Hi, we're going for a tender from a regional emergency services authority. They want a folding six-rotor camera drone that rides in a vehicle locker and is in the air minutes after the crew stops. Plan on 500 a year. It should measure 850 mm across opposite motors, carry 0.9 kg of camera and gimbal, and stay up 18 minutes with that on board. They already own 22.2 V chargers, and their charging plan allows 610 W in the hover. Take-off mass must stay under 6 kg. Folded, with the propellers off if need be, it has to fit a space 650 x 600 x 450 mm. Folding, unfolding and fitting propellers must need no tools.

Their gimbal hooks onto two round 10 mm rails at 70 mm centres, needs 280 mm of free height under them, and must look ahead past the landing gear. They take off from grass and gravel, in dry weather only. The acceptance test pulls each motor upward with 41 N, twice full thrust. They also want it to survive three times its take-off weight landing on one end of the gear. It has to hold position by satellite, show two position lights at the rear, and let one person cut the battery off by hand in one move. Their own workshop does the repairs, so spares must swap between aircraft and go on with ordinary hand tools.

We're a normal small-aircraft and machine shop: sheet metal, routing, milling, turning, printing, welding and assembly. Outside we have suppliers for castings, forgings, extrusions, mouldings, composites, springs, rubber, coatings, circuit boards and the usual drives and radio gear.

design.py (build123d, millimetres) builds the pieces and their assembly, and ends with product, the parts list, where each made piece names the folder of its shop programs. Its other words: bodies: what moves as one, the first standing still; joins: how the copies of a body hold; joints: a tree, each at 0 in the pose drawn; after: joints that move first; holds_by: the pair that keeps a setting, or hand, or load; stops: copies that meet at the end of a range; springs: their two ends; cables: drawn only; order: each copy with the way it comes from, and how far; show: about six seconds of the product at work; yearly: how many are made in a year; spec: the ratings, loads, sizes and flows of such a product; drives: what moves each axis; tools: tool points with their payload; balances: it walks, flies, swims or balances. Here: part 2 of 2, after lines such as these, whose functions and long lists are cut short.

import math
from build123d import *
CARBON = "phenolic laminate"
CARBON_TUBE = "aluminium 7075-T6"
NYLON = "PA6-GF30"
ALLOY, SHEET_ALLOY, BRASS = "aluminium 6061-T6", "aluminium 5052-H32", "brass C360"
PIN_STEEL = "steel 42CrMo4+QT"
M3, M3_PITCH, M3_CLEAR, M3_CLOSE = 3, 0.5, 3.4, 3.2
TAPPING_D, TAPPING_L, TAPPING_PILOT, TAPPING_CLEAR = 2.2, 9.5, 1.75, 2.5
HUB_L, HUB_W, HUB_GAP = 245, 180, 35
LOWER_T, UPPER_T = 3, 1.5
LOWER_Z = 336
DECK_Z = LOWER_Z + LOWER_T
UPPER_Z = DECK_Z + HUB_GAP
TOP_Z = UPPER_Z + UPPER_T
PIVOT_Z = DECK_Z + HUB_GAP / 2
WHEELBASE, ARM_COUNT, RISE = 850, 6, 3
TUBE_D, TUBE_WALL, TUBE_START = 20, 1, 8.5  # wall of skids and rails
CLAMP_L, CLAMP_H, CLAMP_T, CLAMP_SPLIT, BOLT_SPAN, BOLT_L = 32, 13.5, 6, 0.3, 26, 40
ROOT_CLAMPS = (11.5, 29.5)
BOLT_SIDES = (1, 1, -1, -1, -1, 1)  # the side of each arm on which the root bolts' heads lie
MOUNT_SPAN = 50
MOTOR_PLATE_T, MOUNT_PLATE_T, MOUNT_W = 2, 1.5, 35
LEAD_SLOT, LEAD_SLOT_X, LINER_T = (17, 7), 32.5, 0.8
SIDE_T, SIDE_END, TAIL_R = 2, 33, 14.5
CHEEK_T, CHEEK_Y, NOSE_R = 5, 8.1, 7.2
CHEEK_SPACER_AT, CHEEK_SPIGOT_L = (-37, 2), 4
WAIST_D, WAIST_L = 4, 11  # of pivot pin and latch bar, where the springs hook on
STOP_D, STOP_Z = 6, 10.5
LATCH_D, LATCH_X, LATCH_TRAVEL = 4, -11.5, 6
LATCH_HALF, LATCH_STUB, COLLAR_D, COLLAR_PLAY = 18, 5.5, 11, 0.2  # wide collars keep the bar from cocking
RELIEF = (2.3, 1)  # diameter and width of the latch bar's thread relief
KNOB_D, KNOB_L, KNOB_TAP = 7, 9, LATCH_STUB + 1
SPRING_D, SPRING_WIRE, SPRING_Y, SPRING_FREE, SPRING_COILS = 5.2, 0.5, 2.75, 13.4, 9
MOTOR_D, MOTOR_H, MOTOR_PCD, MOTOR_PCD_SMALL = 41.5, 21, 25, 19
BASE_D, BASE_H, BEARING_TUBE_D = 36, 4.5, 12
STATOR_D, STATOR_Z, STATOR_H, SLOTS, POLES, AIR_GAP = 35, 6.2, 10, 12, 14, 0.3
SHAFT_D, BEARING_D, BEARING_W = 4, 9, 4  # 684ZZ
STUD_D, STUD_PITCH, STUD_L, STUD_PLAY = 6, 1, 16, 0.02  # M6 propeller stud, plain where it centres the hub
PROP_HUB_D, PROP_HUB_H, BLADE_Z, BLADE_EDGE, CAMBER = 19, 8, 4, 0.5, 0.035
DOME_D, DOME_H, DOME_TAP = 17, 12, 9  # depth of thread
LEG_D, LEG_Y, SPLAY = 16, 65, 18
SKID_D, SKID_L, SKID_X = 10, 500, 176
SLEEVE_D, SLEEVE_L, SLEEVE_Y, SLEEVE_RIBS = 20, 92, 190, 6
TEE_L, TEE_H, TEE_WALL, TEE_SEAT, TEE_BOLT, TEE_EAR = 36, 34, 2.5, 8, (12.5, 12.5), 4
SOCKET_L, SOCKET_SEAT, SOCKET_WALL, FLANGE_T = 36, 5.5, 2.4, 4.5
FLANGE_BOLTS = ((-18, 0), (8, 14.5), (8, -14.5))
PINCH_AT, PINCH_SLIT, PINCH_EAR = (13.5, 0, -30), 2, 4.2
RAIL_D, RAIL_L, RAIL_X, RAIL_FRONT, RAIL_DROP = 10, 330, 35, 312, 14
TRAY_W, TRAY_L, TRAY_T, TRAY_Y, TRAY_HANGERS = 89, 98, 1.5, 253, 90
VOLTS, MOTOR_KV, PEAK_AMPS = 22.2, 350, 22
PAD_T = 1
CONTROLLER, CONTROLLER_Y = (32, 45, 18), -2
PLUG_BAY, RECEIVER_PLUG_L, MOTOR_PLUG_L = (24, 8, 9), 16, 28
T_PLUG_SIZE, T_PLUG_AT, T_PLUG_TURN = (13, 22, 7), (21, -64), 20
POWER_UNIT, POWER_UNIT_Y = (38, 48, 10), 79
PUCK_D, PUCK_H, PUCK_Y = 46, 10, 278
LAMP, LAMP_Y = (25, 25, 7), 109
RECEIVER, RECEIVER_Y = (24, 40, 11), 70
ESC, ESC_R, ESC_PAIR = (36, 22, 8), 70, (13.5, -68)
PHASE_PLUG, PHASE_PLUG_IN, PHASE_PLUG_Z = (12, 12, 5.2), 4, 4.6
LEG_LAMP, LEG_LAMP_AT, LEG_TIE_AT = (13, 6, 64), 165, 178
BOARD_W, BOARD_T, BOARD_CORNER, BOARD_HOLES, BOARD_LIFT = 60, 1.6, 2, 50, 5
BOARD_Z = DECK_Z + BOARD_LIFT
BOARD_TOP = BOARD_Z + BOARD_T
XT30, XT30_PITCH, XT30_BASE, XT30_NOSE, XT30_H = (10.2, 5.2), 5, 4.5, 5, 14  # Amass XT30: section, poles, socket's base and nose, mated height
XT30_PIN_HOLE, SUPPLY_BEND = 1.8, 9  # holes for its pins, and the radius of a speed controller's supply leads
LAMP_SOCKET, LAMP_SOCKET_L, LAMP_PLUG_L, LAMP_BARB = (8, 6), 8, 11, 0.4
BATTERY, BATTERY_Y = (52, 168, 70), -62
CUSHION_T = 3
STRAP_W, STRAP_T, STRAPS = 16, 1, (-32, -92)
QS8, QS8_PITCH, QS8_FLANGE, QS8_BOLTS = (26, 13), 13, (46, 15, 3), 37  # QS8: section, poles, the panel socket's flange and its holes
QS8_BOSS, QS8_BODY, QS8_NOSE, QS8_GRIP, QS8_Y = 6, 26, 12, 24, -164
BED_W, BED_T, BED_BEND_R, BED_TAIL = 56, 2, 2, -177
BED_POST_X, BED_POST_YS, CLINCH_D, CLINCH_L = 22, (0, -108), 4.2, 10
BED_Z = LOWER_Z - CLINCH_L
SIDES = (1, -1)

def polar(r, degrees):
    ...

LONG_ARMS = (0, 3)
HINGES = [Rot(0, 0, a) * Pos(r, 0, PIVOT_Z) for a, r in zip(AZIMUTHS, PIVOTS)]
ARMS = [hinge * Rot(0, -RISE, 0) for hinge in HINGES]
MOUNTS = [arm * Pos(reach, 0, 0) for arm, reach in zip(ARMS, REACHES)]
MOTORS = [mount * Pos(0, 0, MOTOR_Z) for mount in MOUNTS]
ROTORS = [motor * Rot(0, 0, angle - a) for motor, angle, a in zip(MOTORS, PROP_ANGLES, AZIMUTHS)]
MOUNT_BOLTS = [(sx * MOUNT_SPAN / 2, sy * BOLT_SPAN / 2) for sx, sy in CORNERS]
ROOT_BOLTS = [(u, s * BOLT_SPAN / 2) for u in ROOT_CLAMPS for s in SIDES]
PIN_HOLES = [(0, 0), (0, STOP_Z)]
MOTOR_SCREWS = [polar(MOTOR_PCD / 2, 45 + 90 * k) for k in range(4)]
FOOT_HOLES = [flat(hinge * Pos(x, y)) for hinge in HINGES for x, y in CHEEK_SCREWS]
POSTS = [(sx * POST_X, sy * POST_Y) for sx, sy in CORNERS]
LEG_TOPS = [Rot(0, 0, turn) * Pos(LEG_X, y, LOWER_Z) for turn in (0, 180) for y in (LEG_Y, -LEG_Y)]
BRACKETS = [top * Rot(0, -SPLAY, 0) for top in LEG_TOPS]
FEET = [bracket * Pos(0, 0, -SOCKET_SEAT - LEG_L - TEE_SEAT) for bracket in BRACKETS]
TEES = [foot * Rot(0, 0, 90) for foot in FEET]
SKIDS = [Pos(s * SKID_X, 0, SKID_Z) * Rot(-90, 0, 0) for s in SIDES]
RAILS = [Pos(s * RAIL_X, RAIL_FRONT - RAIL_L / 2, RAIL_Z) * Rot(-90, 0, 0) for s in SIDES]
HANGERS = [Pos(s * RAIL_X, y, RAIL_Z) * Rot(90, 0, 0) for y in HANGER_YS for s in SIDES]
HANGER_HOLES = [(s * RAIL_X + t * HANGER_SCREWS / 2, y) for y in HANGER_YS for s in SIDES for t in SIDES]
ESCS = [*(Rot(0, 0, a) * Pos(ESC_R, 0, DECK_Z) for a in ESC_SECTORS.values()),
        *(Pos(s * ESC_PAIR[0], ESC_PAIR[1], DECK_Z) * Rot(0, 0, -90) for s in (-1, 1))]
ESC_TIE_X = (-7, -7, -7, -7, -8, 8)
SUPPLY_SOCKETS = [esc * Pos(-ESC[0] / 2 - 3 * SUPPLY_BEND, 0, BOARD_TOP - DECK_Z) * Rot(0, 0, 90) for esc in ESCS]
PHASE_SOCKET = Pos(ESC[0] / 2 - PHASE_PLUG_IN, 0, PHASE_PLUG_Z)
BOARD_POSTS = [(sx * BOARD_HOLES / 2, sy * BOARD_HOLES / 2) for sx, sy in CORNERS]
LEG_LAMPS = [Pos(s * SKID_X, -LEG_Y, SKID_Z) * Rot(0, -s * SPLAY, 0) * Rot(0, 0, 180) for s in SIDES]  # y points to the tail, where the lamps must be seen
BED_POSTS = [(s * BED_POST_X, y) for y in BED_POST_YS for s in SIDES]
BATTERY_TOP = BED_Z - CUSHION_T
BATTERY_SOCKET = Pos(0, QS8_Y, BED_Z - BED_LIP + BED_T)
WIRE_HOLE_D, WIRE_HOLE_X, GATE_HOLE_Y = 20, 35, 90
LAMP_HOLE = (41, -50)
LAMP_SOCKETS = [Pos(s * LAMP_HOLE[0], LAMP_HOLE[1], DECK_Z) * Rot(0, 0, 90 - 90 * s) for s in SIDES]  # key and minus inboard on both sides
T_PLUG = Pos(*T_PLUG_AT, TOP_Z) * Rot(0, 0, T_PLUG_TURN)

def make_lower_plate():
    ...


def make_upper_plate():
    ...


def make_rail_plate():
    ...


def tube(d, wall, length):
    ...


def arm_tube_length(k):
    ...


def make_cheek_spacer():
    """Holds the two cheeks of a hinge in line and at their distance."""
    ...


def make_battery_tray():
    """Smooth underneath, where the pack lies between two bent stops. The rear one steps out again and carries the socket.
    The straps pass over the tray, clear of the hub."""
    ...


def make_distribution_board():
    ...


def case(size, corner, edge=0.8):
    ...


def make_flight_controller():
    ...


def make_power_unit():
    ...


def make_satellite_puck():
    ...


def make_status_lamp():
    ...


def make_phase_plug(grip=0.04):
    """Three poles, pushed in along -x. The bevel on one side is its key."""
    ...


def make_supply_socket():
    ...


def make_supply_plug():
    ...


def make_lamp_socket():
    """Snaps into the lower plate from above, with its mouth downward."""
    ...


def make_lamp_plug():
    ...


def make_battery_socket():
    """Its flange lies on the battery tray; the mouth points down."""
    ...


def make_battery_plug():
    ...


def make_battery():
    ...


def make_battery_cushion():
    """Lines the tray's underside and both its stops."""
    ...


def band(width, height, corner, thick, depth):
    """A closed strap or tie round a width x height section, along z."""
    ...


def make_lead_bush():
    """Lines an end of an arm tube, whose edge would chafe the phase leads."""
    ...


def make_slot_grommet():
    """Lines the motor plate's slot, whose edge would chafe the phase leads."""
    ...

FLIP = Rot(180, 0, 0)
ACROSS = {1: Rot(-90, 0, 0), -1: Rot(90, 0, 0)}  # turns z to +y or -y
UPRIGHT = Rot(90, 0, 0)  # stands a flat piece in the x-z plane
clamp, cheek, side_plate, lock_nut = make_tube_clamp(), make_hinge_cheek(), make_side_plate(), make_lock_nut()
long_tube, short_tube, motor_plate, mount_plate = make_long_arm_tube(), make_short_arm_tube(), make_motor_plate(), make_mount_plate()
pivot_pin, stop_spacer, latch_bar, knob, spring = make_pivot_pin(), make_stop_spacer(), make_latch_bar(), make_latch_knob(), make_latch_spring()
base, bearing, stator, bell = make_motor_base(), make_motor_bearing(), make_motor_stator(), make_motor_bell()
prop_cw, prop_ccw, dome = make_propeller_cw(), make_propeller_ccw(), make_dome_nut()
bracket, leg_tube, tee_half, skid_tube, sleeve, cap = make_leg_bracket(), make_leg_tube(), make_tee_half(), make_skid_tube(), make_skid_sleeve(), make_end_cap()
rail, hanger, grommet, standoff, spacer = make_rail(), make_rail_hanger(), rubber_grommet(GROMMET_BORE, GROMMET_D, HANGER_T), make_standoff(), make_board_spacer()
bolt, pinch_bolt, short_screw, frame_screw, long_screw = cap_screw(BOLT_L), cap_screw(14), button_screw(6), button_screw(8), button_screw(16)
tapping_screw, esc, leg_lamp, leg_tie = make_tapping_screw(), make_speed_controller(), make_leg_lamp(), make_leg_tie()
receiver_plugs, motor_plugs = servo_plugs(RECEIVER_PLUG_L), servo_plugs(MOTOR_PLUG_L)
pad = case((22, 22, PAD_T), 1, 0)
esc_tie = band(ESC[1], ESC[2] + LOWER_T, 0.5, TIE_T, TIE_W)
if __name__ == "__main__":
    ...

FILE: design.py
    strap = band(BATTERY[0], BATTERY[2] + CUSHION_T + BED_T, 0.5, STRAP_T, STRAP_W)
    bush, slot_grommet, phase_plug, cheek_spacer = make_lead_bush(), make_slot_grommet(), make_phase_plug(), make_cheek_spacer()
    supply_socket, supply_plug, lamp_socket, lamp_plug = make_supply_socket(), make_supply_plug(), make_lamp_socket(), make_lamp_plug()
    clinch_standoff = tube(CLINCH_D, (CLINCH_D - M3) / 2, CLINCH_L)
    controller = Pos(0, CONTROLLER_Y, TOP_Z + PAD_T)
    outside = CLAMP_H + SIDE_T
    assembly = Compound(children=[
        Pos(0, 0, LOWER_Z) * make_lower_plate(),  # Lower plate-1
        Pos(0, 0, UPPER_Z) * make_upper_plate(),  # Upper plate-1
        *[Pos(x, y, PIVOT_Z) * standoff for x, y in POSTS],  # Standoff
        *[hinge * Pos(0, s * (CHEEK_Y + CHEEK_T / 2), 0) * UPRIGHT * cheek for hinge in HINGES for s in SIDES],  # Hinge cheek
        *[hinge * UPRIGHT * Pos(*CHEEK_SPACER_AT) * cheek_spacer for hinge in HINGES],  # Cheek spacer
        *[hinge * Pos(CHEEK_SPACER_AT[0], s * (CHEEK_Y + CHEEK_T), CHEEK_SPACER_AT[1]) * ACROSS[s] * short_screw for hinge in HINGES for s in SIDES],  # Cheek screw, thread lock
        *[Pos(0, 0, LOWER_Z) * at * FLIP * frame_screw for at in [*FOOT_HOLES, *(Pos(*p) for p in POSTS)]],  # Lower screw, thread lock
        *[Pos(0, 0, TOP_Z) * at * frame_screw for at in [*FOOT_HOLES, *(Pos(*p) for p in POSTS)]],  # Upper screw, thread lock
        *[hinge * Pos(LATCH_X, 0, 0) * UPRIGHT * latch_bar for hinge in HINGES],  # Latch bar
        *[hinge * Pos(LATCH_X, s * LATCH_HALF, 0) * ACROSS[s] * knob for hinge in HINGES for s in SIDES],  # Latch knob
        *[hinge * Pos(LATCH_X - WAIST_D / 2, s * SPRING_Y, 0) * Rot(0, 90, 0) * spring for hinge in HINGES for s in SIDES],  # Latch spring
        *[arm * UPRIGHT * pivot_pin for arm in ARMS],  # Pivot pin
        *[arm * Pos(0, 0, STOP_Z) * UPRIGHT * stop_spacer for arm in ARMS],  # Stop spacer
        *[arm * Pos(0, s * (CLAMP_H + SIDE_T / 2), 0) * UPRIGHT * side_plate for arm in ARMS for s in SIDES],  # Side plate
        *[arm * Pos(0, s * outside, z) * ACROSS[s] * short_screw for arm in ARMS for _, z in PIN_HOLES for s in SIDES],  # Hinge screw, thread lock
        *[arm * Pos(u, 0, 0) * ACROSS[s] * clamp for arm in ARMS for u in ROOT_CLAMPS for s in SIDES],  # Root clamp
        *[arm * Pos(u, side * outside, w) * ACROSS[side] * bolt for arm, side in zip(ARMS, BOLT_SIDES) for u, w in ROOT_BOLTS],  # Root bolt
        *[arm * Pos(u, -side * outside, w) * ACROSS[-side] * lock_nut for arm, side in zip(ARMS, BOLT_SIDES) for u, w in ROOT_BOLTS],  # Root nut
        *[ARMS[k] * Pos(TUBE_START, 0, 0) * Rot(0, 90, 0) * long_tube for k in LONG_ARMS],  # Long arm tube
        *[arm * Pos(TUBE_START, 0, 0) * Rot(0, 90, 0) * short_tube for k, arm in enumerate(ARMS) if k not in LONG_ARMS],  # Short arm tube
        *[arm * Pos(TUBE_START + x, 0, 0) * Rot(0, turn, 0) * bush for k, arm in enumerate(ARMS) for x, turn in ((0, 90), (arm_tube_length(k), -90))],  # Lead bush
        *[mount * Pos(s * MOUNT_SPAN / 2, 0, 0) * turn * clamp for mount in MOUNTS for s in SIDES for turn in (Pos(), FLIP)],  # Motor clamp
        *[mount * Pos(0, 0, CLAMP_H) * motor_plate for mount in MOUNTS],  # Motor plate
        *[mount * Pos(LEAD_SLOT_X, 0, CLAMP_H) * slot_grommet for mount in MOUNTS],  # Slot grommet
        *[mount * Pos(0, 0, -CLAMP_H - MOUNT_PLATE_T) * mount_plate for mount in MOUNTS],  # Mount plate
        *[motor * Pos(x, y, 0) * bolt for motor in MOTORS for x, y in MOUNT_BOLTS],  # Mount bolt
        *[mount * Pos(x, y, -CLAMP_H - MOUNT_PLATE_T) * FLIP * lock_nut for mount in MOUNTS for x, y in MOUNT_BOLTS],  # Mount nut
        *[mount * Pos(x, y, CLAMP_H) * FLIP * short_screw for mount in MOUNTS for x, y in MOTOR_SCREWS],  # Motor screw, thread lock
        *[motor * base for motor in MOTORS],  # Motor base
        *[motor * Pos(0, 0, z) * bearing for motor in MOTORS for z in (1.5, STATOR_Z + STATOR_H - BEARING_W)],  # Motor bearing
        *[motor * stator for motor in MOTORS],  # Motor stator
        *[rotor * bell for rotor in ROTORS[0::2]],  # Motor bell CW
        *[rotor * bell for rotor in ROTORS[1::2]],  # Motor bell CCW
        *[rotor * Pos(0, 0, MOTOR_H) * prop_cw for rotor in ROTORS[0::2]],  # Propeller CW
        *[rotor * Pos(0, 0, MOTOR_H) * prop_ccw for rotor in ROTORS[1::2]],  # Propeller CCW
        *[rotor * Pos(0, 0, MOTOR_H + PROP_HUB_H) * dome for rotor in ROTORS[0::2]],  # Black dome nut
        *[rotor * Pos(0, 0, MOTOR_H + PROP_HUB_H) * dome for rotor in ROTORS[1::2]],  # Silver dome nut
        *[at * bracket for at in BRACKETS],  # Leg bracket
        *[top * Pos(x, y, LOWER_T) * long_screw for top in LEG_TOPS for x, y in FLANGE_BOLTS],  # Bracket screw
        *[top * Pos(x, y, -FLANGE_T) * FLIP * lock_nut for top in LEG_TOPS for x, y in FLANGE_BOLTS],  # Bracket nut
        *[at * Pos(PINCH_AT) * ACROSS[1] * Pos(0, 0, PINCH_EAR) * pinch_bolt for at in BRACKETS],  # Pinch bolt
        *[at * Pos(PINCH_AT) * ACROSS[-1] * Pos(0, 0, PINCH_EAR) * lock_nut for at in BRACKETS],  # Pinch nut
        *[foot * Pos(0, 0, TEE_SEAT) * leg_tube for foot in FEET],  # Leg tube
        *[tee * Rot(0, 0, turn) * UPRIGHT * tee_half for tee in TEES for turn in (0, 180)],  # Tee half
        *[tee * UPRIGHT * Pos(s * TEE_BOLT[0], TEE_BOLT[1], TEE_EAR) * pinch_bolt for tee in TEES for s in SIDES],  # Tee bolt
        *[tee * UPRIGHT * Pos(s * TEE_BOLT[0], TEE_BOLT[1], -TEE_EAR) * FLIP * Rot(0, 0, 30) * lock_nut for tee in TEES for s in SIDES],  # Tee nut
        *[skid * Pos(0, 0, -SKID_L / 2) * skid_tube for skid in SKIDS],  # Skid tube
        *[skid * Pos(0, 0, y - SLEEVE_L / 2) * sleeve for skid in SKIDS for y in (0, SLEEVE_Y, -SLEEVE_Y)],  # Skid sleeve
        *[at * turn * Pos(0, 0, length / 2) * cap for tubes, length in ((SKIDS, SKID_L), (RAILS, RAIL_L)) for at in tubes for turn in (Pos(), FLIP)],  # End cap
        *[at * Pos(0, 0, -RAIL_L / 2) * rail for at in RAILS],  # Rail
        *[at * hanger for at in HANGERS],  # Rail hanger
        *[at * grommet for at in HANGERS],  # Grommet
        *[Pos(x, y, DECK_Z if y < HUB_L / 2 else LOWER_Z + TRAY_T) * tapping_screw for x, y in HANGER_HOLES],  # Hanger screw
        Pos(0, TRAY_Y, LOWER_Z) * make_rail_plate(),  # Rail plate-1
        Pos(0, 0, BOARD_Z) * make_distribution_board(),  # Distribution board-1
        *[Pos(x, y, DECK_Z) * spacer for x, y in BOARD_POSTS],  # Board spacer
        *[Pos(x, y, LOWER_Z) * FLIP * long_screw for x, y in BOARD_POSTS],  # Board screw
        *[Pos(x, y, BOARD_TOP) * lock_nut for x, y in BOARD_POSTS],  # Board nut
        *[at * supply_socket for at in SUPPLY_SOCKETS],  # Supply socket
        *[at * Pos(0, 0, XT30_BASE) * supply_plug for at in SUPPLY_SOCKETS],  # Supply plug
        *[at * esc for at in ESCS],  # Speed controller
        *[at * PHASE_SOCKET * phase_plug for at in ESCS],  # Phase plug
        *[at * Pos(x, 0, (ESC[2] - LOWER_T) / 2) * Rot(0, 0, 90) * UPRIGHT * esc_tie for at, x in zip(ESCS, ESC_TIE_X)],  # Cable tie
        *[Pos(0, y, z) * pad for y, z in ((CONTROLLER_Y, TOP_Z), (POWER_UNIT_Y, TOP_Z), (PUCK_Y, LOWER_Z + TRAY_T), (LAMP_Y, LOWER_Z - PAD_T), (RECEIVER_Y, UPPER_Z - PAD_T))],  # Adhesive pad
        controller * make_flight_controller(),  # Flight controller-1
        *[controller * Pos(s * PLUG_BAY[0] / 4, CONTROLLER[1] / 2 - PLUG_BAY[1] / 2, 4) * receiver_plugs for s in SIDES],  # Receiver plugs
        *[controller * Rot(0, 0, 180) * Pos(s * PLUG_BAY[0] / 4, CONTROLLER[1] / 2 - PLUG_BAY[1] / 2, 4) * motor_plugs for s in SIDES],  # Motor plugs
        Pos(0, POWER_UNIT_Y, TOP_Z + PAD_T) * make_power_unit(),  # Power unit-1
        T_PLUG * case(T_PLUG_SIZE, 1),  # Power unit plug-1
        Pos(0, PUCK_Y, LOWER_Z + TRAY_T + PAD_T) * make_satellite_puck(),  # Satellite puck-1
        Pos(0, LAMP_Y, LOWER_Z - PAD_T) * Rot(0, 180, 0) * make_status_lamp(),  # Status lamp-1
        Pos(0, RECEIVER_Y, UPPER_Z - PAD_T) * FLIP * case(RECEIVER, 2),  # Receiver-1
        *[at * Pos(0, (LEG_D + LEG_LAMP[1]) / 2, LEG_LAMP_AT) * leg_lamp for at in LEG_LAMPS],  # Leg lamp
        *[at * Pos(0, 0, LEG_TIE_AT) * leg_tie for at in LEG_LAMPS],  # Leg tie
        *[at * lamp_socket for at in LAMP_SOCKETS],  # Lamp socket
        *[at * Pos(0, 0, -LOWER_T) * lamp_plug for at in LAMP_SOCKETS],  # Lamp plug
        Pos(0, 0, BED_Z) * make_battery_tray(),  # Battery tray-1
        *[Pos(x, y, BED_Z) * clinch_standoff for x, y in BED_POSTS],  # Tray standoff
        *[Pos(x, y, DECK_Z) * frame_screw for x, y in BED_POSTS],  # Tray screw, thread lock
        Pos(0, BATTERY_Y, BED_Z) * make_battery_cushion(),  # Battery cushion-1
        Pos(0, BATTERY_Y, BATTERY_TOP) * make_battery(),  # Battery-1
        *[Pos(0, y, (BED_Z + BED_T + BATTERY_TOP - BATTERY[2]) / 2) * UPRIGHT * strap for y in STRAPS],  # Battery strap
        BATTERY_SOCKET * make_battery_socket(),  # Battery socket-1
        *[BATTERY_SOCKET * Pos(s * QS8_BOLTS / 2, 0, QS8_FLANGE[2]) * pinch_bolt for s in SIDES],  # Socket bolt
        *[BATTERY_SOCKET * Pos(s * QS8_BOLTS / 2, 0, -BED_T) * FLIP * Rot(0, 0, 30) * lock_nut for s in SIDES],  # Socket nut
        BATTERY_SOCKET * Pos(0, 0, -QS8_BODY) * make_battery_plug(),  # Battery plug-1
    ])


# ---------------------------------------------------------------- product

def copies(name, k=0, each=1, start=0):
    """The names of the k-th set of copies of a piece."""
    return [f"{name}-{start + k * each + i + 1}" for i in range(each)]


def one(name, k):
    return f"{name}-{k + 1}"


def spot(place, *xyz):
    return [round(v, 3) for v in (place * Pos(*xyz)).position]


def way(place, *xyz):
    return [round(v, 5) for v in (place * Pos(*xyz)).position - place.position]


def put(names, direction=None, travel=20):
    step = {"put": [names] if isinstance(names, str) else list(names)}
    return {**step, "from": list(direction), "travel": travel} if direction else step


ZENITH, NADIR, NOSE, TAIL = (0, 0, 1), (0, 0, -1), (0, 1, 0), (0, -1, 0)
SIX = range(ARM_COUNT)
ARM_TUBES = ["Long arm tube-1", "Short arm tube-1", "Short arm tube-2", "Long arm tube-2", "Short arm tube-3", "Short arm tube-4"]
PROPS = [one("Propeller CCW" if k % 2 else "Propeller CW", k // 2) for k in SIX]
BELLS = [one("Motor bell CCW" if k % 2 else "Motor bell CW", k // 2) for k in SIX]
DOMES = [one("Silver dome nut" if k % 2 else "Black dome nut", k // 2) for k in SIX]
LOWER, UPPER, HINGE_SCREW, MOTOR_SCREW = "Lower screw, thread lock", "Upper screw, thread lock", "Hinge screw, thread lock", "Motor screw, thread lock"
CHEEK_SCREW, TRAY_SCREW = "Cheek screw, thread lock", "Tray screw, thread lock"
ON_ARM = {"Pivot pin": 1, "Stop spacer": 1, "Side plate": 2, HINGE_SCREW: 4, "Root clamp": 4, "Root bolt": 4, "Root nut": 4, "Lead bush": 2, "Motor clamp": 4,
          "Motor plate": 1, "Slot grommet": 1, "Mount plate": 1, "Mount bolt": 4, "Mount nut": 4, MOTOR_SCREW: 4, "Motor base": 1, "Motor bearing": 2, "Motor stator": 1}
# The corner arms fold to plumb. The longer side arms have the same hinge, but come to rest on the skids first.
# With all six folded right down the blades can cross, so the propellers come off for that.
CORNER_FOLD, SIDE_FOLD = 90 + RISE, 75


def hinge_group(k):
    left, cheeks, screws = way(HINGES[k], 0, 1, 0), copies("Hinge cheek", k, 2), copies(CHEEK_SCREW, k, 2)
    return {"group": f"hinge {k + 1}", "steps": [put(cheeks[1]), put([one("Cheek spacer", k), one("Latch bar", k)], left), put(cheeks[0], left),
                                                 put(screws[0], left), put(screws[1], way(HINGES[k], 0, -1, 0)),
                                                 put(one("Pivot pin", k), left, 30), put(copies("Latch spring", k, 2), ZENITH, 25)]}


def arm_steps(k):
    """An arm is stacked up on one side plate with its hinge, and goes on the hub whole."""
    arm, side = ARMS[k], BOLT_SIDES[k]
    left, right, up, down = way(arm, 0, 1, 0), way(arm, 0, -1, 0), way(arm, 0, 0, 1), way(arm, 0, 0, -1)
    root, mount, plates, screws = copies("Root clamp", k, 4), copies("Motor clamp", k, 4), copies("Side plate", k, 2), copies(HINGE_SCREW, k, 4)
    motor = [one("Motor base", k), *copies("Motor bearing", k, 2), one("Motor stator", k), BELLS[k]]
    return [hinge_group(k),
            {"group": f"motor {k + 1}", "steps": [put(one("Motor plate", k)), put(one("Slot grommet", k), up, 6), put(motor, up), put(copies(MOTOR_SCREW, k, 4), down)]},
            {"group": f"tube {k + 1}", "steps": [put(ARM_TUBES[k]), put(one("Lead bush", 2 * k), way(arm, -1, 0, 0)), put(one("Lead bush", 2 * k + 1), way(arm, 1, 0, 0))]},
            {"group": f"arm {k + 1}", "steps": [
                put(plates[1]), put(f"@hinge {k + 1}", left), put(one("Stop spacer", k), left, 35),
                put(root[1::2], left), put(f"@tube {k + 1}", left, 30), put(root[0::2], left), put(plates[0], left),
                put(copies("Root bolt", k, 4), way(arm, 0, side, 0), 45), put(copies("Root nut", k, 4), way(arm, 0, -side, 0)), put(screws[0::2], left), put(screws[1::2], right),
                put(one("Latch knob", 2 * k), left, 8), put(one("Latch knob", 2 * k + 1), right, 8),
                put(mount[0::2], up), put(mount[1::2], down), put(f"@motor {k + 1}", up), put(one("Mount plate", k), down),
                put(copies("Mount bolt", k, 4), up, 45), put(copies("Mount nut", k, 4), down)]},
            put(f"@arm {k + 1}", ZENITH, 40), put(copies(LOWER, k, 4), NADIR)]


def gear_steps(side):
    legs = (2 * side, 2 * side + 1)
    steps = [put(one("Skid tube", side)), put(one("Skid sleeve", 3 * side), NOSE, SKID_L)]
    for n in legs:
        inner, outer = way(FEET[n], -1, 0, 0), way(FEET[n], 1, 0, 0)
        steps += [put(one("Tee half", 2 * n), outer), put(one("Leg tube", n), inner), put(one("Tee half", 2 * n + 1), inner),
                  put(copies("Tee bolt", n, 2), outer), put(copies("Tee nut", n, 2), inner)]
    steps += [put(one("Skid sleeve", 3 * side + 1), NOSE, 120), put(one("Skid sleeve", 3 * side + 2), TAIL, 120),
              put(one("End cap", 2 * side), NOSE), put(one("End cap", 2 * side + 1), TAIL)]
    return [{"group": f"gear {side + 1}", "steps": steps}, put(f"@gear {side + 1}", way(BRACKETS[legs[0]], 0, 0, -1), 40)]


def bracket_steps(n):
    return [{"group": f"bracket {n + 1}", "steps": [put(one("Leg bracket", n)), put(one("Pinch bolt", n), way(BRACKETS[n], 0, 1, 0)), put(one("Pinch nut", n), way(BRACKETS[n], 0, -1, 0))]},
            put(f"@bracket {n + 1}", NADIR), put(copies("Bracket screw", n, 3), ZENITH), put(copies("Bracket nut", n, 3), NADIR, 10)]


def hanger_group(n):
    return {"group": f"hanger {n + 1}", "steps": [put(one("Rail hanger", n)), put(one("Grommet", n), NOSE, 12)]}


def tied(names):
    return {"put": names, "in_place": "tied"}


# The phase leads are drawn through the tubes as the arms are built. The board gets its sockets and pigtails on the bench, so nothing is soldered in the frame.
order = [
    put("Lower plate-1"),
    *[step for k in SIX for step in arm_steps(k)],
    put(copies("Standoff", 0, 4), ZENITH, 40), put(copies(LOWER, ARM_COUNT, 4), NADIR),
    *[step for n in range(4) for step in bracket_steps(n)],
    *[step for n in range(4) for step in (hanger_group(n), put(f"@hanger {n + 1}", NADIR))], put(copies("Hanger screw", 0, 8), ZENITH),
    put(copies("Board screw", 0, 4), NADIR), put(copies("Board spacer", 0, 4), ZENITH),
    {"group": "battery tray", "steps": [put("Battery tray-1"), put(copies("Tray standoff", 0, 4), NADIR, 12), put("Battery cushion-1", NADIR)]},
    put("@battery tray", NADIR), put(copies(TRAY_SCREW, 0, 4), ZENITH),
    put(copies("Speed controller", 0, 6), ZENITH, 40), tied(copies("Cable tie", 0, 6)), *[put(one("Phase plug", k), way(ESCS[k], 1, 0, 0), 6) for k in SIX],
    {"group": "board", "steps": [put("Distribution board-1"), put(copies("Supply socket", 0, 6), ZENITH)]},
    put("@board", ZENITH, 40), put(copies("Board nut", 0, 4), ZENITH), put(copies("Lamp socket", 0, 2), ZENITH),
    put("Battery socket-1", ZENITH, 40), put(copies("Socket bolt", 0, 2), ZENITH), put(copies("Socket nut", 0, 2), NADIR),
    put(copies("Supply plug", 0, 6), ZENITH),
    put("Adhesive pad-4", NADIR), put("Status lamp-1", NADIR),
    {"group": "lid", "steps": [put("Upper plate-1"), put("Adhesive pad-5", NADIR), put("Receiver-1", NADIR)]},
    put("@lid", ZENITH, 40), put(copies(UPPER, 0, 28), ZENITH),
    put(copies("Adhesive pad", 0, 2), ZENITH), put("Flight controller-1", ZENITH), put(["Power unit-1", "Power unit plug-1"], ZENITH),
    {"put": copies("Receiver plugs", 0, 2), "path": [[0, 5, 0], [0, 0, 30]]}, {"put": copies("Motor plugs", 0, 2), "path": [[0, -5, 0], [0, 0, 30]]},
    put(copies("Rail", 0, 2), NOSE, 160),
    *[hanger_group(n) for n in range(4, 8)],
    {"group": "tray", "steps": [put("Rail plate-1"), *[put(f"@hanger {n + 1}", NADIR) for n in range(4, 8)], put(copies("Hanger screw", 1, 8), ZENITH),
                                put("Adhesive pad-3", ZENITH), put("Satellite puck-1", ZENITH)]},
    put("@tray", NOSE, 120), put(["End cap-5", "End cap-7"], NOSE), put(["End cap-6", "End cap-8"], TAIL, 12),
    *gear_steps(0), *gear_steps(1), put(copies("Leg lamp", 0, 2), TAIL), tied(copies("Leg tie", 0, 2)), put(copies("Lamp plug", 0, 2), NADIR, 10),
    *[put([PROPS[k], DOMES[k]], way(ARMS[k], 0, 0, 1)) for k in SIX],
    put("Battery-1", NADIR, 80), tied(copies("Battery strap", 0, 2)), put("Battery plug-1", NADIR),
]

joins = [
    *[[piece, one("Leg tube", n), "clamp"] for n in range(4) for piece in (one("Leg bracket", n), *copies("Tee half", n, 2))],
    *[[one("Skid sleeve", n), one("Skid tube", n // 3), "press"] for n in range(6)],
    *[[one("End cap", n), one("Skid tube" if n < 4 else "Rail", n // 2 % 2), "press"] for n in range(8)],
    *[[one("Grommet", n), one("Rail", n % 2), "press"] for n in range(8)],
    *[[one("Adhesive pad", n), piece, "glue"] for n, pair in enumerate([("Upper plate-1", "Flight controller-1"), ("Upper plate-1", "Power unit-1"), ("Rail plate-1", "Satellite puck-1"),
                                                                         ("Lower plate-1", "Status lamp-1"), ("Upper plate-1", "Receiver-1")]) for piece in pair],
    ["Battery cushion-1", "Battery tray-1", "glue"],
    *[[post, "Battery tray-1", "press"] for post in copies("Tray standoff", 0, 4)],
    *[[socket, "Distribution board-1", "solder"] for socket in copies("Supply socket", 0, 6)],
    *[[socket, "Lower plate-1", "snap"] for socket in copies("Lamp socket", 0, 2)],
    ["Power unit plug-1", "Upper plate-1", "rests"],  # hangs in its four leads
    *[[bush, ARM_TUBES[k], "press"] for k in SIX for bush in copies("Lead bush", k, 2)],
    # These ties also pass through slots of the lower plate, and the battery's straps round its tray
    *[[one("Cable tie", k), one("Speed controller", k), "tie"] for k in SIX],
    *[[strap, "Battery-1", "tie"] for strap in copies("Battery strap", 0, 2)],
    *[[one("Leg tie", n), piece, "tie"] for n in range(2) for piece in (one("Leg lamp", n), one("Leg tube", n + 1))],
    # Plugs hold by their sprung contacts
    *[[one("Phase plug", k), one("Speed controller", k), "press"] for k in SIX],
    *[[plug, "Flight controller-1", "press"] for plug in copies("Receiver plugs", 0, 2) + copies("Motor plugs", 0, 2)],
]


def thread(male, d, pitch, start, end):
    return {"male": male, "d": d, "pitch": pitch, "from": list(start), "to": list(end)}


def made(folder, material, finish, **more):
    return {"folder": folder, "material": material, "finish": finish, **more}


def bought(name, finish, material, grams, **more):
    return {"bought": name, "finish": finish, "material": material, "grams": grams, **more}


def fastener(name, finish="blackened steel"):
    return {"bought": name, "finish": finish}


WEAVE, BLACK, ANODISED, TUBE_BLACK = "#232426 plastic", "#1c1d1f plastic", "#1f2227 anodised", "#232426 anodised"
MOTOR = "brushless outrunner motor 3510, 350 KV, 22.2 V, 12N14P, sensorless"
STUD = thread(True, STUD_D, STUD_PITCH, (0, 0, MOTOR_H + PROP_HUB_H - 2), (0, 0, MOTOR_H + STUD_L))
DOME = thread(False, STUD_D, STUD_PITCH, (0, 0, 0), (0, 0, DOME_TAP))
PROPELLER = "self-tightening carbon propeller 13 x 5 inch, balanced, with bonded M6 hub"
BATTERY_PAIR = "QS8 anti-spark battery connector pair with panel socket, 150 A"
SUPPLY_PAIR = "XT30 connector pair with upright board socket, 15 A, 30 A peak"
LAMP_PAIR = "latching two-pole connector pair with snap-in panel socket, 2.5 mm pitch, 3 A"
pieces = {
    "Lower plate": made("lower_plate", CARBON, WEAVE), "Upper plate": made("upper_plate", CARBON, WEAVE), "Rail plate": made("rail_plate", CARBON, WEAVE),
    "Motor plate": made("motor_plate", CARBON, WEAVE), "Mount plate": made("mount_plate", CARBON, WEAVE),
    "Long arm tube": made("long_arm_tube", CARBON_TUBE, TUBE_BLACK), "Short arm tube": made("short_arm_tube", CARBON_TUBE, TUBE_BLACK),
    "Leg tube": made("leg_tube", CARBON_TUBE, TUBE_BLACK), "Skid tube": made("skid_tube", CARBON_TUBE, TUBE_BLACK), "Rail": made("rail", CARBON_TUBE, TUBE_BLACK),
    "Root clamp": made("tube_clamp", NYLON, BLACK), "Motor clamp": made("tube_clamp", NYLON, BLACK),
    "Hinge cheek": made("hinge_cheek", ALLOY, ANODISED), "Side plate": made("side_plate", ALLOY, ANODISED),
    "Standoff": made("standoff", ALLOY, ANODISED), "Stop spacer": made("stop_spacer", ALLOY, "aluminium"),
    "Pivot pin": made("pivot_pin", PIN_STEEL, "blackened steel"), "Cheek spacer": made("cheek_spacer", ALLOY, ANODISED),
    "Battery tray": made("battery_tray", SHEET_ALLOY, ANODISED),
    "Latch bar": made("latch_bar", BRASS, "brass", threads=[thread(True, M3, M3_PITCH, (0, 0, s * (LATCH_HALF + RELIEF[1])), (0, 0, s * (LATCH_HALF + LATCH_STUB))) for s in SIDES]),
    "Latch knob": made("latch_knob", ALLOY, "aluminium", threads=[thread(False, M3, M3_PITCH, (0, 0, 0), (0, 0, KNOB_TAP))]),
    "Latch spring": made("latch_spring", "stainless steel 304", "stainless steel"),
    "Leg bracket": made("leg_bracket", NYLON, BLACK), "Tee half": made("tee_half", NYLON, BLACK), "Rail hanger": made("rail_hanger", NYLON, BLACK),
    "Skid sleeve": made("skid_sleeve", "foam", "#2b282b plastic"), "End cap": made("end_cap", "rubber EPDM", "black rubber"),
    "Distribution board": made("distribution_board", "FR4", "black plastic"),
    **{name: fastener("ISO7380 M3x8") for name in (LOWER, UPPER, TRAY_SCREW)}, HINGE_SCREW: fastener("ISO7380 M3x6", "stainless steel"),
    MOTOR_SCREW: fastener("ISO7380 M3x6"), CHEEK_SCREW: fastener("ISO7380 M3x6"), "Board screw": fastener("ISO7380 M3x16"), "Bracket screw": fastener("ISO7380 M3x16"),
    "Tray standoff": fastener(f"STANDOFF M3x{CLINCH_L}", "zinc steel"), "Socket bolt": fastener("ISO4762 M3x14"),
    "Root bolt": fastener(f"ISO4762 M3x{BOLT_L}"), "Mount bolt": fastener(f"ISO4762 M3x{BOLT_L}"),
    "Pinch bolt": fastener("ISO4762 M3x14"), "Tee bolt": fastener("ISO4762 M3x14"), "Hanger screw": fastener(f"TAPPING {TAPPING_D}x{TAPPING_L}"),
    **{name: fastener("ISO10511 M3", "zinc steel") for name in ("Root nut", "Mount nut", "Bracket nut", "Pinch nut", "Tee nut", "Board nut", "Socket nut")},
    "Motor base": bought(MOTOR, ANODISED, "aluminium", 12, threads=[thread(False, M3, M3_PITCH, (x, y, 0), (x, y, BASE_H)) for x, y in MOTOR_SCREWS]),
    "Motor bearing": bought(MOTOR, "steel", "steel", 1), "Motor stator": bought(MOTOR, "copper", "copper", 52),
    "Motor bell CW": bought(MOTOR, ANODISED, "steel", 40, threads=[{**STUD, "left": True}]), "Motor bell CCW": bought(MOTOR, ANODISED, "steel", 40, threads=[STUD]),
    "Propeller CW": bought(f"{PROPELLER}, clockwise", WEAVE, "carbon fibre", 20),
    "Propeller CCW": bought(f"{PROPELLER}, anticlockwise", WEAVE, "carbon fibre", 20),
    "Black dome nut": bought(f"{PROPELLER}, clockwise", ANODISED, "aluminium", 5, threads=[{**DOME, "left": True}]),
    "Silver dome nut": bought(f"{PROPELLER}, anticlockwise", "aluminium", "aluminium", 5, threads=[DOME]),
    "Speed controller": bought("brushless speed controller 20 A 26 V, sleeved", BLACK, "FR4", 24),
    "Phase plug": bought("keyed three-pole motor plug, 3.5 mm pitch, 30 A peak", BLACK, "PA6", 1.5),
    "Flight controller": bought("flight controller with gyroscopes, accelerometers and barometer, 5 V 1.5 W", "#c8242c plastic", "ABS", 27),
    "Receiver plugs": bought("servo plugs, row of four, 2.54 mm pitch", "#26304a plastic", "PA6", 2),
    "Motor plugs": bought("servo plugs, row of four, 2.54 mm pitch", "#77787e plastic", "PA6", 2),
    "Power unit": bought("power unit, 26 V in, 5 V 3 A out, with CAN hub; reports the battery's voltage", "#24262d plastic", "ABS", 28),
    "Power unit plug": bought("T plug pair, mated, 10 A", "#8e1f24 plastic", "PA6", 4),
    "Satellite puck": bought("GPS receiver with compass, CAN, 5 V 0.5 W", "#e9edf0 plastic", "ABS", 27),
    "Status lamp": bought("status LED module with USB socket, 5 V 1 W", "#33383d plastic", "ABS", 13),
    "Receiver": bought("radio receiver 2.4 GHz, S-Bus, 5 V 0.5 W", BLACK, "ABS", 14),
    "Leg lamp": bought("LED position lamp in heat-shrink sleeve, 26 V 1 W", "#2a9a94 plastic", "PVC", 6),

    "Battery": bought("lithium polymer battery 6S 22.2 V 10 Ah 25C", "#30333a plastic", "PVC", 1400),
    "Battery socket": bought(BATTERY_PAIR, BLACK, "PA6", 20), "Battery plug": bought(BATTERY_PAIR, BLACK, "PA6", 18),
    "Supply socket": bought(SUPPLY_PAIR, "#e0b420 plastic", "PA6", 1), "Supply plug": bought(SUPPLY_PAIR, "#e0b420 plastic", "PA6", 1),
    "Lamp socket": bought(LAMP_PAIR, BLACK, "PA6", 0.5), "Lamp plug": bought(LAMP_PAIR, BLACK, "PA6", 0.4),
    "Battery strap": bought("hook-and-loop strap 16 x 400", BLACK, "fabric", 5, flexible=True),
    "Battery cushion": bought("self-adhesive non-slip foam strip 52 x 190 x 3", "black rubber", "foam", 4),
    "Adhesive pad": bought("double-sided foam tape 22 x 22 x 1", "dark grey plastic", "foam", 0.3),
    "Cable tie": bought("cable tie 2.5 x 100", BLACK, "PA6", 0.3, flexible=True), "Leg tie": bought("cable tie 2.5 x 100", BLACK, "PA6", 0.3, flexible=True),
    "Grommet": bought("rubber grommet, bore 9.5, hole 13, wall 6", "black rubber", "rubber", 0.8),
    "Slot grommet": bought("oblong rubber grommet, hole 17 x 7, wall 2", "black rubber", "rubber", 0.3),
    "Lead bush": bought("flanged rubber cable bush for an 18.4 mm bore", "black rubber", "rubber", 0.7),
    "Board spacer": bought("hexagon spacer M3 x 5, tapped through", "aluminium", "aluminium", 0.3, threads=[thread(False, M3, M3_PITCH, (0, 0, 0), (0, 0, BOARD_LIFT))]),
}

# Supply rails
#   22.2 V, 250 A battery -> QS8 (150 A) -> distribution board (8 AWG): 91 A lasting, 133 A with all six motors at their peak.
#     Pulling the QS8 plug cuts the drives; in flight the radio stops them.
#     As on such aircraft, this rail has no fuse and the pack no cut-out, since either would drop it: on low voltage the controller warns and lands.
#   22.2 V, 15 A each (22 A for three seconds): board -> XT30 -> six speed controllers (16 AWG) -> plug -> three phase leads (18 AWG) through hinge and tube to each motor.
#   22.2 V, 1 A: board -> 3 A fuse -> T plug -> power unit.  22.2 V, 0.05 A each: board -> 0.5 A fuse -> socket in the lower plate -> leg lamp.
#   5 V, 3 A: power unit -> flight controller, and from there to receiver and status lamp; power unit -> satellite puck, with the CAN bus.
# Signals: controller outputs M1 to M6 -> speed controllers (400 Hz pulses); receiver -> controller (S-Bus). The motors have no encoder and no brake.
# Speed controllers and motors are all alike and their plugs are keyed, so the phase leads set the sense: in the plug's order for the clockwise rotors 1, 3 and 5,
#   with the outer two exchanged for the anticlockwise rotors 2, 4 and 6.
RED, DARK, BROWN = "#c0281e plastic", "black rubber", "#4a3524 plastic"
BATTERY_LEAD_D, SUPPLY_D, PHASE_D = 6.5, 3, 2.3  # silicone wire, 8, 16 and 18 AWG
PHASE_PITCH, PHASE_DROP, POLE_PITCH = 2.4, -5.3, 3.5
PHASE_TURN, PHASE_TURN_R = (25.2, 10.6), 8.7  # from the tube's mouth up through the motor plate
PHASE_TWIST = (60, 160)  # start and length of the half turn in which the outer leads change places inside a tube
BATTERY_PADS = [(6.75, -10), (-6.75, -10)]  # plus, minus
FEED_PADS, LAMP_PADS = [(10, 26), (6, 26)], [[(s * 27, 2), (s * 27, -2)] for s in SIDES]
PLUG_Z = TOP_Z + PAD_T + 4 + PLUG_BAY[2] / 2


def cable(d, finish, points, bodies=None, first=None, last=None, straight=()):
    """A lead through points, heading at each from the one before to the one after. straight: the points at which a straight run begins."""
    points = [Vector(*p) for p in points]
    steps = [(b - a).normalized() for a, b in zip(points, points[1:])]
    ways = [Vector(*first) if first else steps[0], *(a + b for a, b in zip(steps, steps[1:])), Vector(*last) if last else steps[-1]]
    for n in straight:
        ways[n] = ways[n + 1] = steps[n]
    return {"d": d, "finish": finish, "through": [[body, [round(v, 2) for v in p], [round(v, 3) for v in w.normalized()]]
                                                  for body, p, w in zip(bodies or ["frame"] * len(points), points, ways)]}


def sided(s, points):
    return [(s * x, y, z) for x, y, z in points]


def phase_lead(k, n):
    """Lead n (-1, 0, 1) from the plug in a speed controller: a slack loop, under the pivot, through the tube and up to the motor."""
    loops = {"side": [(91, -57, 345), (95, -70, 347), (106, -76, 351), (114, -66, 356), (107, -49, 361), (90, -36, 365), (67, -23, 364), (51, -20.6, 360), (43.7, -17.6, 357), (40.7, -10.3, 354), (43.7, -3, 352)],
             "nose": [(90, 55, 346), (88, 66, 351), (76, 69, 356), (62, 55, 359), (48, 46, 358), (37, 51, 355), (36, 62, 352)],
             "tail": [(13.5, -101, 346.5), (13.5, -104, 353.5), (14, -101, 360.5), (14.5, -94, 363.5), (16, -74, 362), (21, -61, 357), (31, -59, 353)]}
    s = 1 if k in (0, 1, 5) else -1
    kind = "side" if k in LONG_ARMS else "nose" if k in (1, 2) else "tail"
    v, body = n * PHASE_PITCH, f"arm {k + 1}"
    start, heading, entry = spot(ESCS[k] * PHASE_SOCKET, PHASE_PLUG[0], n * POLE_PITCH, 0), way(ESCS[k], 1, 0, 0), spot(HINGES[k], -49, v, PHASE_DROP)
    middle = [Vector(*start), *(Vector(*p) for p in sided(s, loops[kind])), Vector(*entry)]
    loop = []
    for before, here, after in zip(middle, middle[1:], middle[2:]):
        across = Vector(0, 0, 1).cross(after - before).normalized()
        loop.append(tuple(here + (Vector(1, 0, 0) if kind == "tail" and here.Y < -70 else across * (-1 if kind == "tail" else 1)) * v))
    if kind == "tail":
        entry, v = spot(HINGES[k], -49, -v, PHASE_DROP), -v
    hub = [start, *loop, entry, spot(HINGES[k], -36, v, PHASE_DROP), spot(HINGES[k], -14, v, PHASE_DROP)]
    turn = [tuple(Vector(PHASE_TURN) + Vector(polar(PHASE_TURN_R, a)))[:2] for a in range(-90, 91, 45)]
    arm = [spot(ARMS[k], 12, v, PHASE_DROP), spot(ARMS[k], 40, v, PHASE_DROP)]
    # A tail loop turns the three leads over by itself
    if (k % 2 == 1) != (kind == "tail"):
        arm += [spot(ARMS[k] * Pos(PHASE_TWIST[0] + PHASE_TWIST[1] * a / 180, 0, PHASE_DROP), 0, *polar(v, a)) for a in range(0, 181, 45)]
        v = -v
    arm += [spot(MOUNTS[k], x, v, z) for x, z in ((-20, -2), (19, 1.7), *turn, (BASE_D / 2, 18.4))]
    return cable(PHASE_D, DARK, hub + arm, ["frame"] * len(hub) + [body] * len(arm), heading, straight=[len(hub) - 3])


def supply_lead(k, pole):
    """From a speed controller's end: a quarter turn up, and a half turn over into its plug."""
    r, v, end, low, high = SUPPLY_BEND, SIDES[pole] * XT30_PITCH / 2, -ESC[0] / 2, ESC[2] / 2, BOARD_TOP + XT30_H - DECK_Z
    rise = [(end + x, low + r + z) for x, z in (polar(r, a) for a in (270, 225, 180))]
    arch = [(end - 2 * r + x, high + z) for x, z in (polar(r, a) for a in range(0, 181, 45))]
    return cable(SUPPLY_D, (RED, DARK)[pole], [spot(ESCS[k], x, v, z) for x, z in rise + arch], first=way(ESCS[k], -1, 0, 0), last=NADIR, straight=[2])


def battery_leads(pole):
    """The pack's lead loops round to the plug; the socket's runs into the hub and over the tail's speed controllers to the board."""
    s, r, x, level = SIDES[pole], 20, QS8_PITCH / 2, 355
    below, above = BATTERY_SOCKET.position.Z - QS8_BODY - QS8_GRIP, BATTERY_SOCKET.position.Z + QS8_BOSS
    loop = [(x + 2.2 * n, QS8_Y - r + y, below + z) for n, (y, z) in enumerate(polar(r, -45 * n) for n in range(7))]
    rise = [(x, QS8_Y, above), *((x - n, QS8_Y + r + y, level - r + z) for n, (y, z) in enumerate(polar(r, 180 - 45 * n) for n in range(3)))]
    pad_x, pad_y = BATTERY_PADS[0]
    return [cable(BATTERY_LEAD_D, (RED, DARK)[pole], sided(s, [*loop, (loop[-1][0], BATTERY_Y - BATTERY[1] / 2, below + r)]), first=NADIR, straight=[6]),
            cable(BATTERY_LEAD_D, (RED, DARK)[pole], sided(s, [*rise, (4, -30, level), (pad_x, pad_y, BOARD_TOP)]), last=(0.4 * s, 1, -1.3), straight=[0, 3])]


def signal_lead(k):
    """From its plug in the flight controller, down through the upper plate and round the supply leads to its speed controller."""
    x = (5.5, 2.5, -2.5, -5.5, -8.5, 8.5)[k]
    plug_end = CONTROLLER_Y - CONTROLLER[1] / 2 + PLUG_BAY[1] / 2 - MOTOR_PLUG_L
    down = [(x, plug_end, PLUG_Z), (x, -68, PLUG_Z + 1), (x, 7 - GATE_HOLE_Y, 384), (x, -GATE_HOLE_Y, 376), (x, 7 - GATE_HOLE_Y, 368)]
    onward = {"side": [(7, -68, 368), (22, -53, 368), (40, -40, 361)], "nose": [(2.5, -66, 368), (2.5, -20, 370), (3, 12, 370), (14, 30, 367), (36, 35, 361)],
              "tail": [(9.5, -70, 365), (11, -58, 359)]}
    kind = "side" if k in LONG_ARMS else "nose" if k in (1, 2) else "tail"
    s = math.copysign(1, x)
    end = spot(ESCS[k], *{"side": (-13, -5 * s), "nose": (-13, 5 * s), "tail": (-15, -2 * s)}[kind], ESC[2])
    return cable(1.6, BROWN, [*down, *sided(s, onward[kind]), end])


def leg_lamp_leads(n, pole):
    """One core of each twin lead: from the lamp up the leg and round its inner side to its plug, and from the socket to the board."""
    s, lamp, front, v = SIDES[n], LEG_LAMPS[n], (LEG_D + LEG_LAMP[1]) / 2, 0.7 * SIDES[pole]
    x, y = LAMP_HOLE[0] + 1.25 * SIDES[pole], LAMP_HOLE[1]
    leg = [spot(lamp, s * (inward - v), out, z) for inward, out, z in ((0, front, LEG_LAMP_AT + LEG_LAMP[2] / 2), (0, front - 1, 225), (8, 8, 248), (12, 0, 270))]
    slack = sided(s, [(74 + v, -50, 296 + v), (58 + v, -50, 304 + v), (45 + v, y, 313 + v), (x, y, LOWER_Z - LAMP_PLUG_L)])
    pad = LAMP_PADS[0][pole]
    hub = sided(s, [(x, y, DECK_Z + 1.5), (39 + v, -46, 350), (32 + v, -33, 354), (29.5 + v, -17, 353), (28.5 + v, pad[1] - 6, 352), (*pad, BOARD_TOP)])
    return [cable(1.2, (RED, DARK)[pole], leg + slack, last=ZENITH), cable(1.2, (RED, DARK)[pole], hub, first=ZENITH, last=NADIR)]


PLUG_FRONT = CONTROLLER_Y + CONTROLLER[1] / 2 - PLUG_BAY[1] / 2 + RECEIVER_PLUG_L
UNIT_REAR, UNIT_Z = POWER_UNIT_Y - POWER_UNIT[1] / 2, TOP_Z + PAD_T + POWER_UNIT[2] / 2
PUCK_Z = LOWER_Z + TRAY_T + PAD_T + 3.2
cables = [
    *battery_leads(0), *battery_leads(1),
    *[supply_lead(k, pole) for k in SIX for pole in (0, 1)],
    *[phase_lead(k, n) for k in SIX for n in (-1, 0, 1)],
    *[signal_lead(k) for k in SIX],
    *[cable(1.5, colour, [(x, y, BOARD_TOP), (x + 2, y - 3, 357), (x + 4, 12, 364), (x + 11, x - 5, 367), (x + 21, x - 8, 371), (x + 24, x - 12, 378), (x + 19, -18, 381), spot(T_PLUG, x - 8, T_PLUG_SIZE[1] / 2, 3.5)], first=ZENITH)
      for (x, y), colour in zip(FEED_PADS, (RED, DARK))],
    *[cable(1.5, colour, [spot(T_PLUG, x, -T_PLUG_SIZE[1] / 2, 3.5), *slack, (gate, -GATE_HOLE_Y - 2, 376), (gate, -83, 372), (-30 - x, -56, 372), (-46 - x, -30, 371), (-41 - x, -11, 370),
                          (-36 - x, 0, 376), (-31 - x, 18, 380), (-14 - x, 42, UNIT_Z), (-12 - x, UNIT_REAR, UNIT_Z)])
      for x, gate, colour, slack in ((2, -10.5, RED, [(20, -94, 383), (-6, -106, 386), (-21, -126, 386), (-25, -141, 386), (-35, -146, 386), (-39, -136, 386), (-24, -119, 384), (-12, -103, 382)]),
                                     (-2, 10.5, DARK, [(25, -95, 379), (26, -116, 381), (18, -127, 382), (7, -122, 382), (9, -103, 381)]))],
    *[cable(2, DARK, [(4 * s, UNIT_REAR, UNIT_Z), (4 * s, PLUG_FRONT, PLUG_Z)], first=TAIL, last=TAIL) for s in SIDES],
    cable(1.6, "#d8d8c8 plastic", [(-6, RECEIVER_Y - RECEIVER[1] / 2, 367), (-7, 32, 366), (-11, 12, 366), (-22, 1, 367), (-30, 0, 375), (-29, 7, 383), (-24, 34, 386), (-17, 46, 386), (-10, 43, PLUG_Z + 1), (-8.5, PLUG_FRONT, PLUG_Z)], first=TAIL, last=TAIL),
    cable(2, DARK, [(4, LAMP_Y - LAMP[1] / 2, LOWER_Z - 4.5), (4, 82, 334), (5, 70, 343), (20, 48, 359), (34, 35, 369), (44, 21, 370), (44, 9, 369), (40, 3, 376), (35, 8, 385), (28, 34, 387), (19, 48, 386), (10, 44, PLUG_Z + 1), (8.5, PLUG_FRONT, PLUG_Z)], first=TAIL, last=TAIL),
    cable(3, DARK, [(0, PUCK_Y - PUCK_D / 2 - 3, PUCK_Z), (-2, 230, PUCK_Z), (-3, 203, PUCK_Z), (-8, 184, 338), (-23, 183, 331), (-25, 198, 322), (-14, 196, 307), (-18, 174, 304), (-18, 146, 312),
                    (-8, 118, 320), (-3, 94, 323), (-3, 78, 335), (-8, 58, 351), (-21, 46, 361), (-35, 36, 369), (-45, 24, 368), (-44, 12, 366), (-42, 5, 369), (-41, 2, 376), (-41, 5, 383), (-41, 12, 386), (-40, 28, 386), (-36, 52, 383), (1 - POWER_UNIT[0] / 2, 68, UNIT_Z)], first=TAIL, last=(1, 0, 0)),
    *[lead for n in range(2) for pole in (0, 1) for lead in leg_lamp_leads(n, pole)],
    *[cable(0.9, DARK, sided(s, [(8, RECEIVER_Y + RECEIVER[1] / 2, 368), (20, 106, 370), (40, 126, 374), (64, 140, 377), (84, 137, 377), tip]), first=NOSE)
      for s, tip in ((1, (116, 117, 375)), (-1, (105, 119, 375)))],
]


def every(joint, value):
    return {f"{joint} {k + 1}": value for k in SIX}


def spin(degrees):
    return {f"rotor {k + 1}": degrees if k % 2 else -degrees for k in SIX}


product = {
    "name": "Folding carbon hexacopter drone, 850 mm",
    "yearly": 500,
    "pieces": pieces,
    "bodies": {"frame": ["Lower plate-1"],
               **{f"arm {k + 1}": [ARM_TUBES[k], *(c for name, each in ON_ARM.items() for c in copies(name, k, each))] for k in SIX},
               **{f"latch {k + 1}": [one("Latch bar", k), *copies("Latch knob", k, 2)] for k in SIX},
               **{f"rotor {k + 1}": [BELLS[k], PROPS[k], DOMES[k]] for k in SIX}},
    "joins": joins,
    "joints": [
        *[{"name": f"latch {k + 1}", "type": "slide", "on": "frame", "moves": f"latch {k + 1}", "at": spot(HINGES[k], LATCH_X, 0, 0),
           "axis": way(HINGES[k], -1, 0, 0), "range": [0, LATCH_TRAVEL]} for k in SIX],
        *[{"name": f"fold {k + 1}", "type": "hinge", "on": "frame", "moves": f"arm {k + 1}", "at": spot(HINGES[k], 0, 0, 0), "axis": way(HINGES[k], 0, 1, 0),
           "range": [0, SIDE_FOLD if k in LONG_ARMS else CORNER_FOLD], "after": {f"latch {k + 1}": LATCH_TRAVEL},
           "holds_by": [one("Latch bar", k), one("Side plate", 2 * k)]} for k in SIX],
        *[{"name": f"rotor {k + 1}", "type": "hinge", "on": f"arm {k + 1}", "moves": f"rotor {k + 1}", "at": spot(MOTORS[k], 0, 0, STATOR_Z),
           "axis": way(MOTORS[k], 0, 0, 1)} for k in SIX]],
    "stops": [
        *[{"joint": f"latch {k + 1}", "at": end, "between": [one("Latch bar", k), one("Hinge cheek", 2 * k)]} for k in SIX for end in (0, LATCH_TRAVEL)],
        *[{"joint": f"fold {k + 1}", "at": 0, "between": [one("Stop spacer", k), one("Hinge cheek", 2 * k)]} for k in SIX],
        *[{"joint": f"fold {k + 1}", "at": SIDE_FOLD, "between": [one("Mount bolt", 4 * k), one("Skid sleeve", k)]} if k in LONG_ARMS else
          {"joint": f"fold {k + 1}", "at": CORNER_FOLD, "between": [one("Root clamp", 4 * k), one("Hinge cheek", 2 * k)]} for k in SIX]],
    # The hook stays where it is while the pivot pin turns in it
    "springs": [{"copy": one("Latch spring", 2 * k + i), "from": [f"latch {k + 1}", spot(HINGES[k], LATCH_X - WAIST_D / 2, s * SPRING_Y, 0)],
                 "to": [f"arm {k + 1}", spot(HINGES[k], WAIST_D / 2, s * SPRING_Y, 0)]} for k in SIX for i, s in enumerate(SIDES)],
    # 0.027 N m an ampere: 15 A lasting, 22 A for three seconds; the speed is that with no load, 350 rpm a volt at 22.2 V
    "drives": [{"joint": f"rotor {k + 1}", "by": [one("Motor stator", k), BELLS[k]], "rated": 0.4, "peak": 0.6, "speed": round(MOTOR_KV * VOLTS * 6)} for k in SIX],
    # A gimbal hooks on the rails under this plate
    "tools": [{"on": "Rail plate-1", "at": [0, TRAY_Y, LOWER_Z], "payload_kg": 0.9}],
    "balances": True,
    "cables": cables,
    "order": order,
    "show": [{"move": every("latch", LATCH_TRAVEL), "seconds": 0.3}, {"move": every("fold", 55), "seconds": 1.2}, {"move": every("fold", 0), "seconds": 1.2},
             {"move": every("latch", 0), "seconds": 0.3}, {"move": spin(360), "seconds": 1}, {"move": spin(2520), "seconds": 2, "steady": True}],
    "spec": {"grams": 3900, "volts": VOLTS, "watts": 610, "run_hours": 0.3,
             "loads": [{"on": "Motor base-1", "newtons": 41, "way": way(MOTORS[0], 0, 0, 1), "at": spot(MOTORS[0], 0, 0, BASE_H)}]},  # twice full thrust: 13 N m at the hinge
}
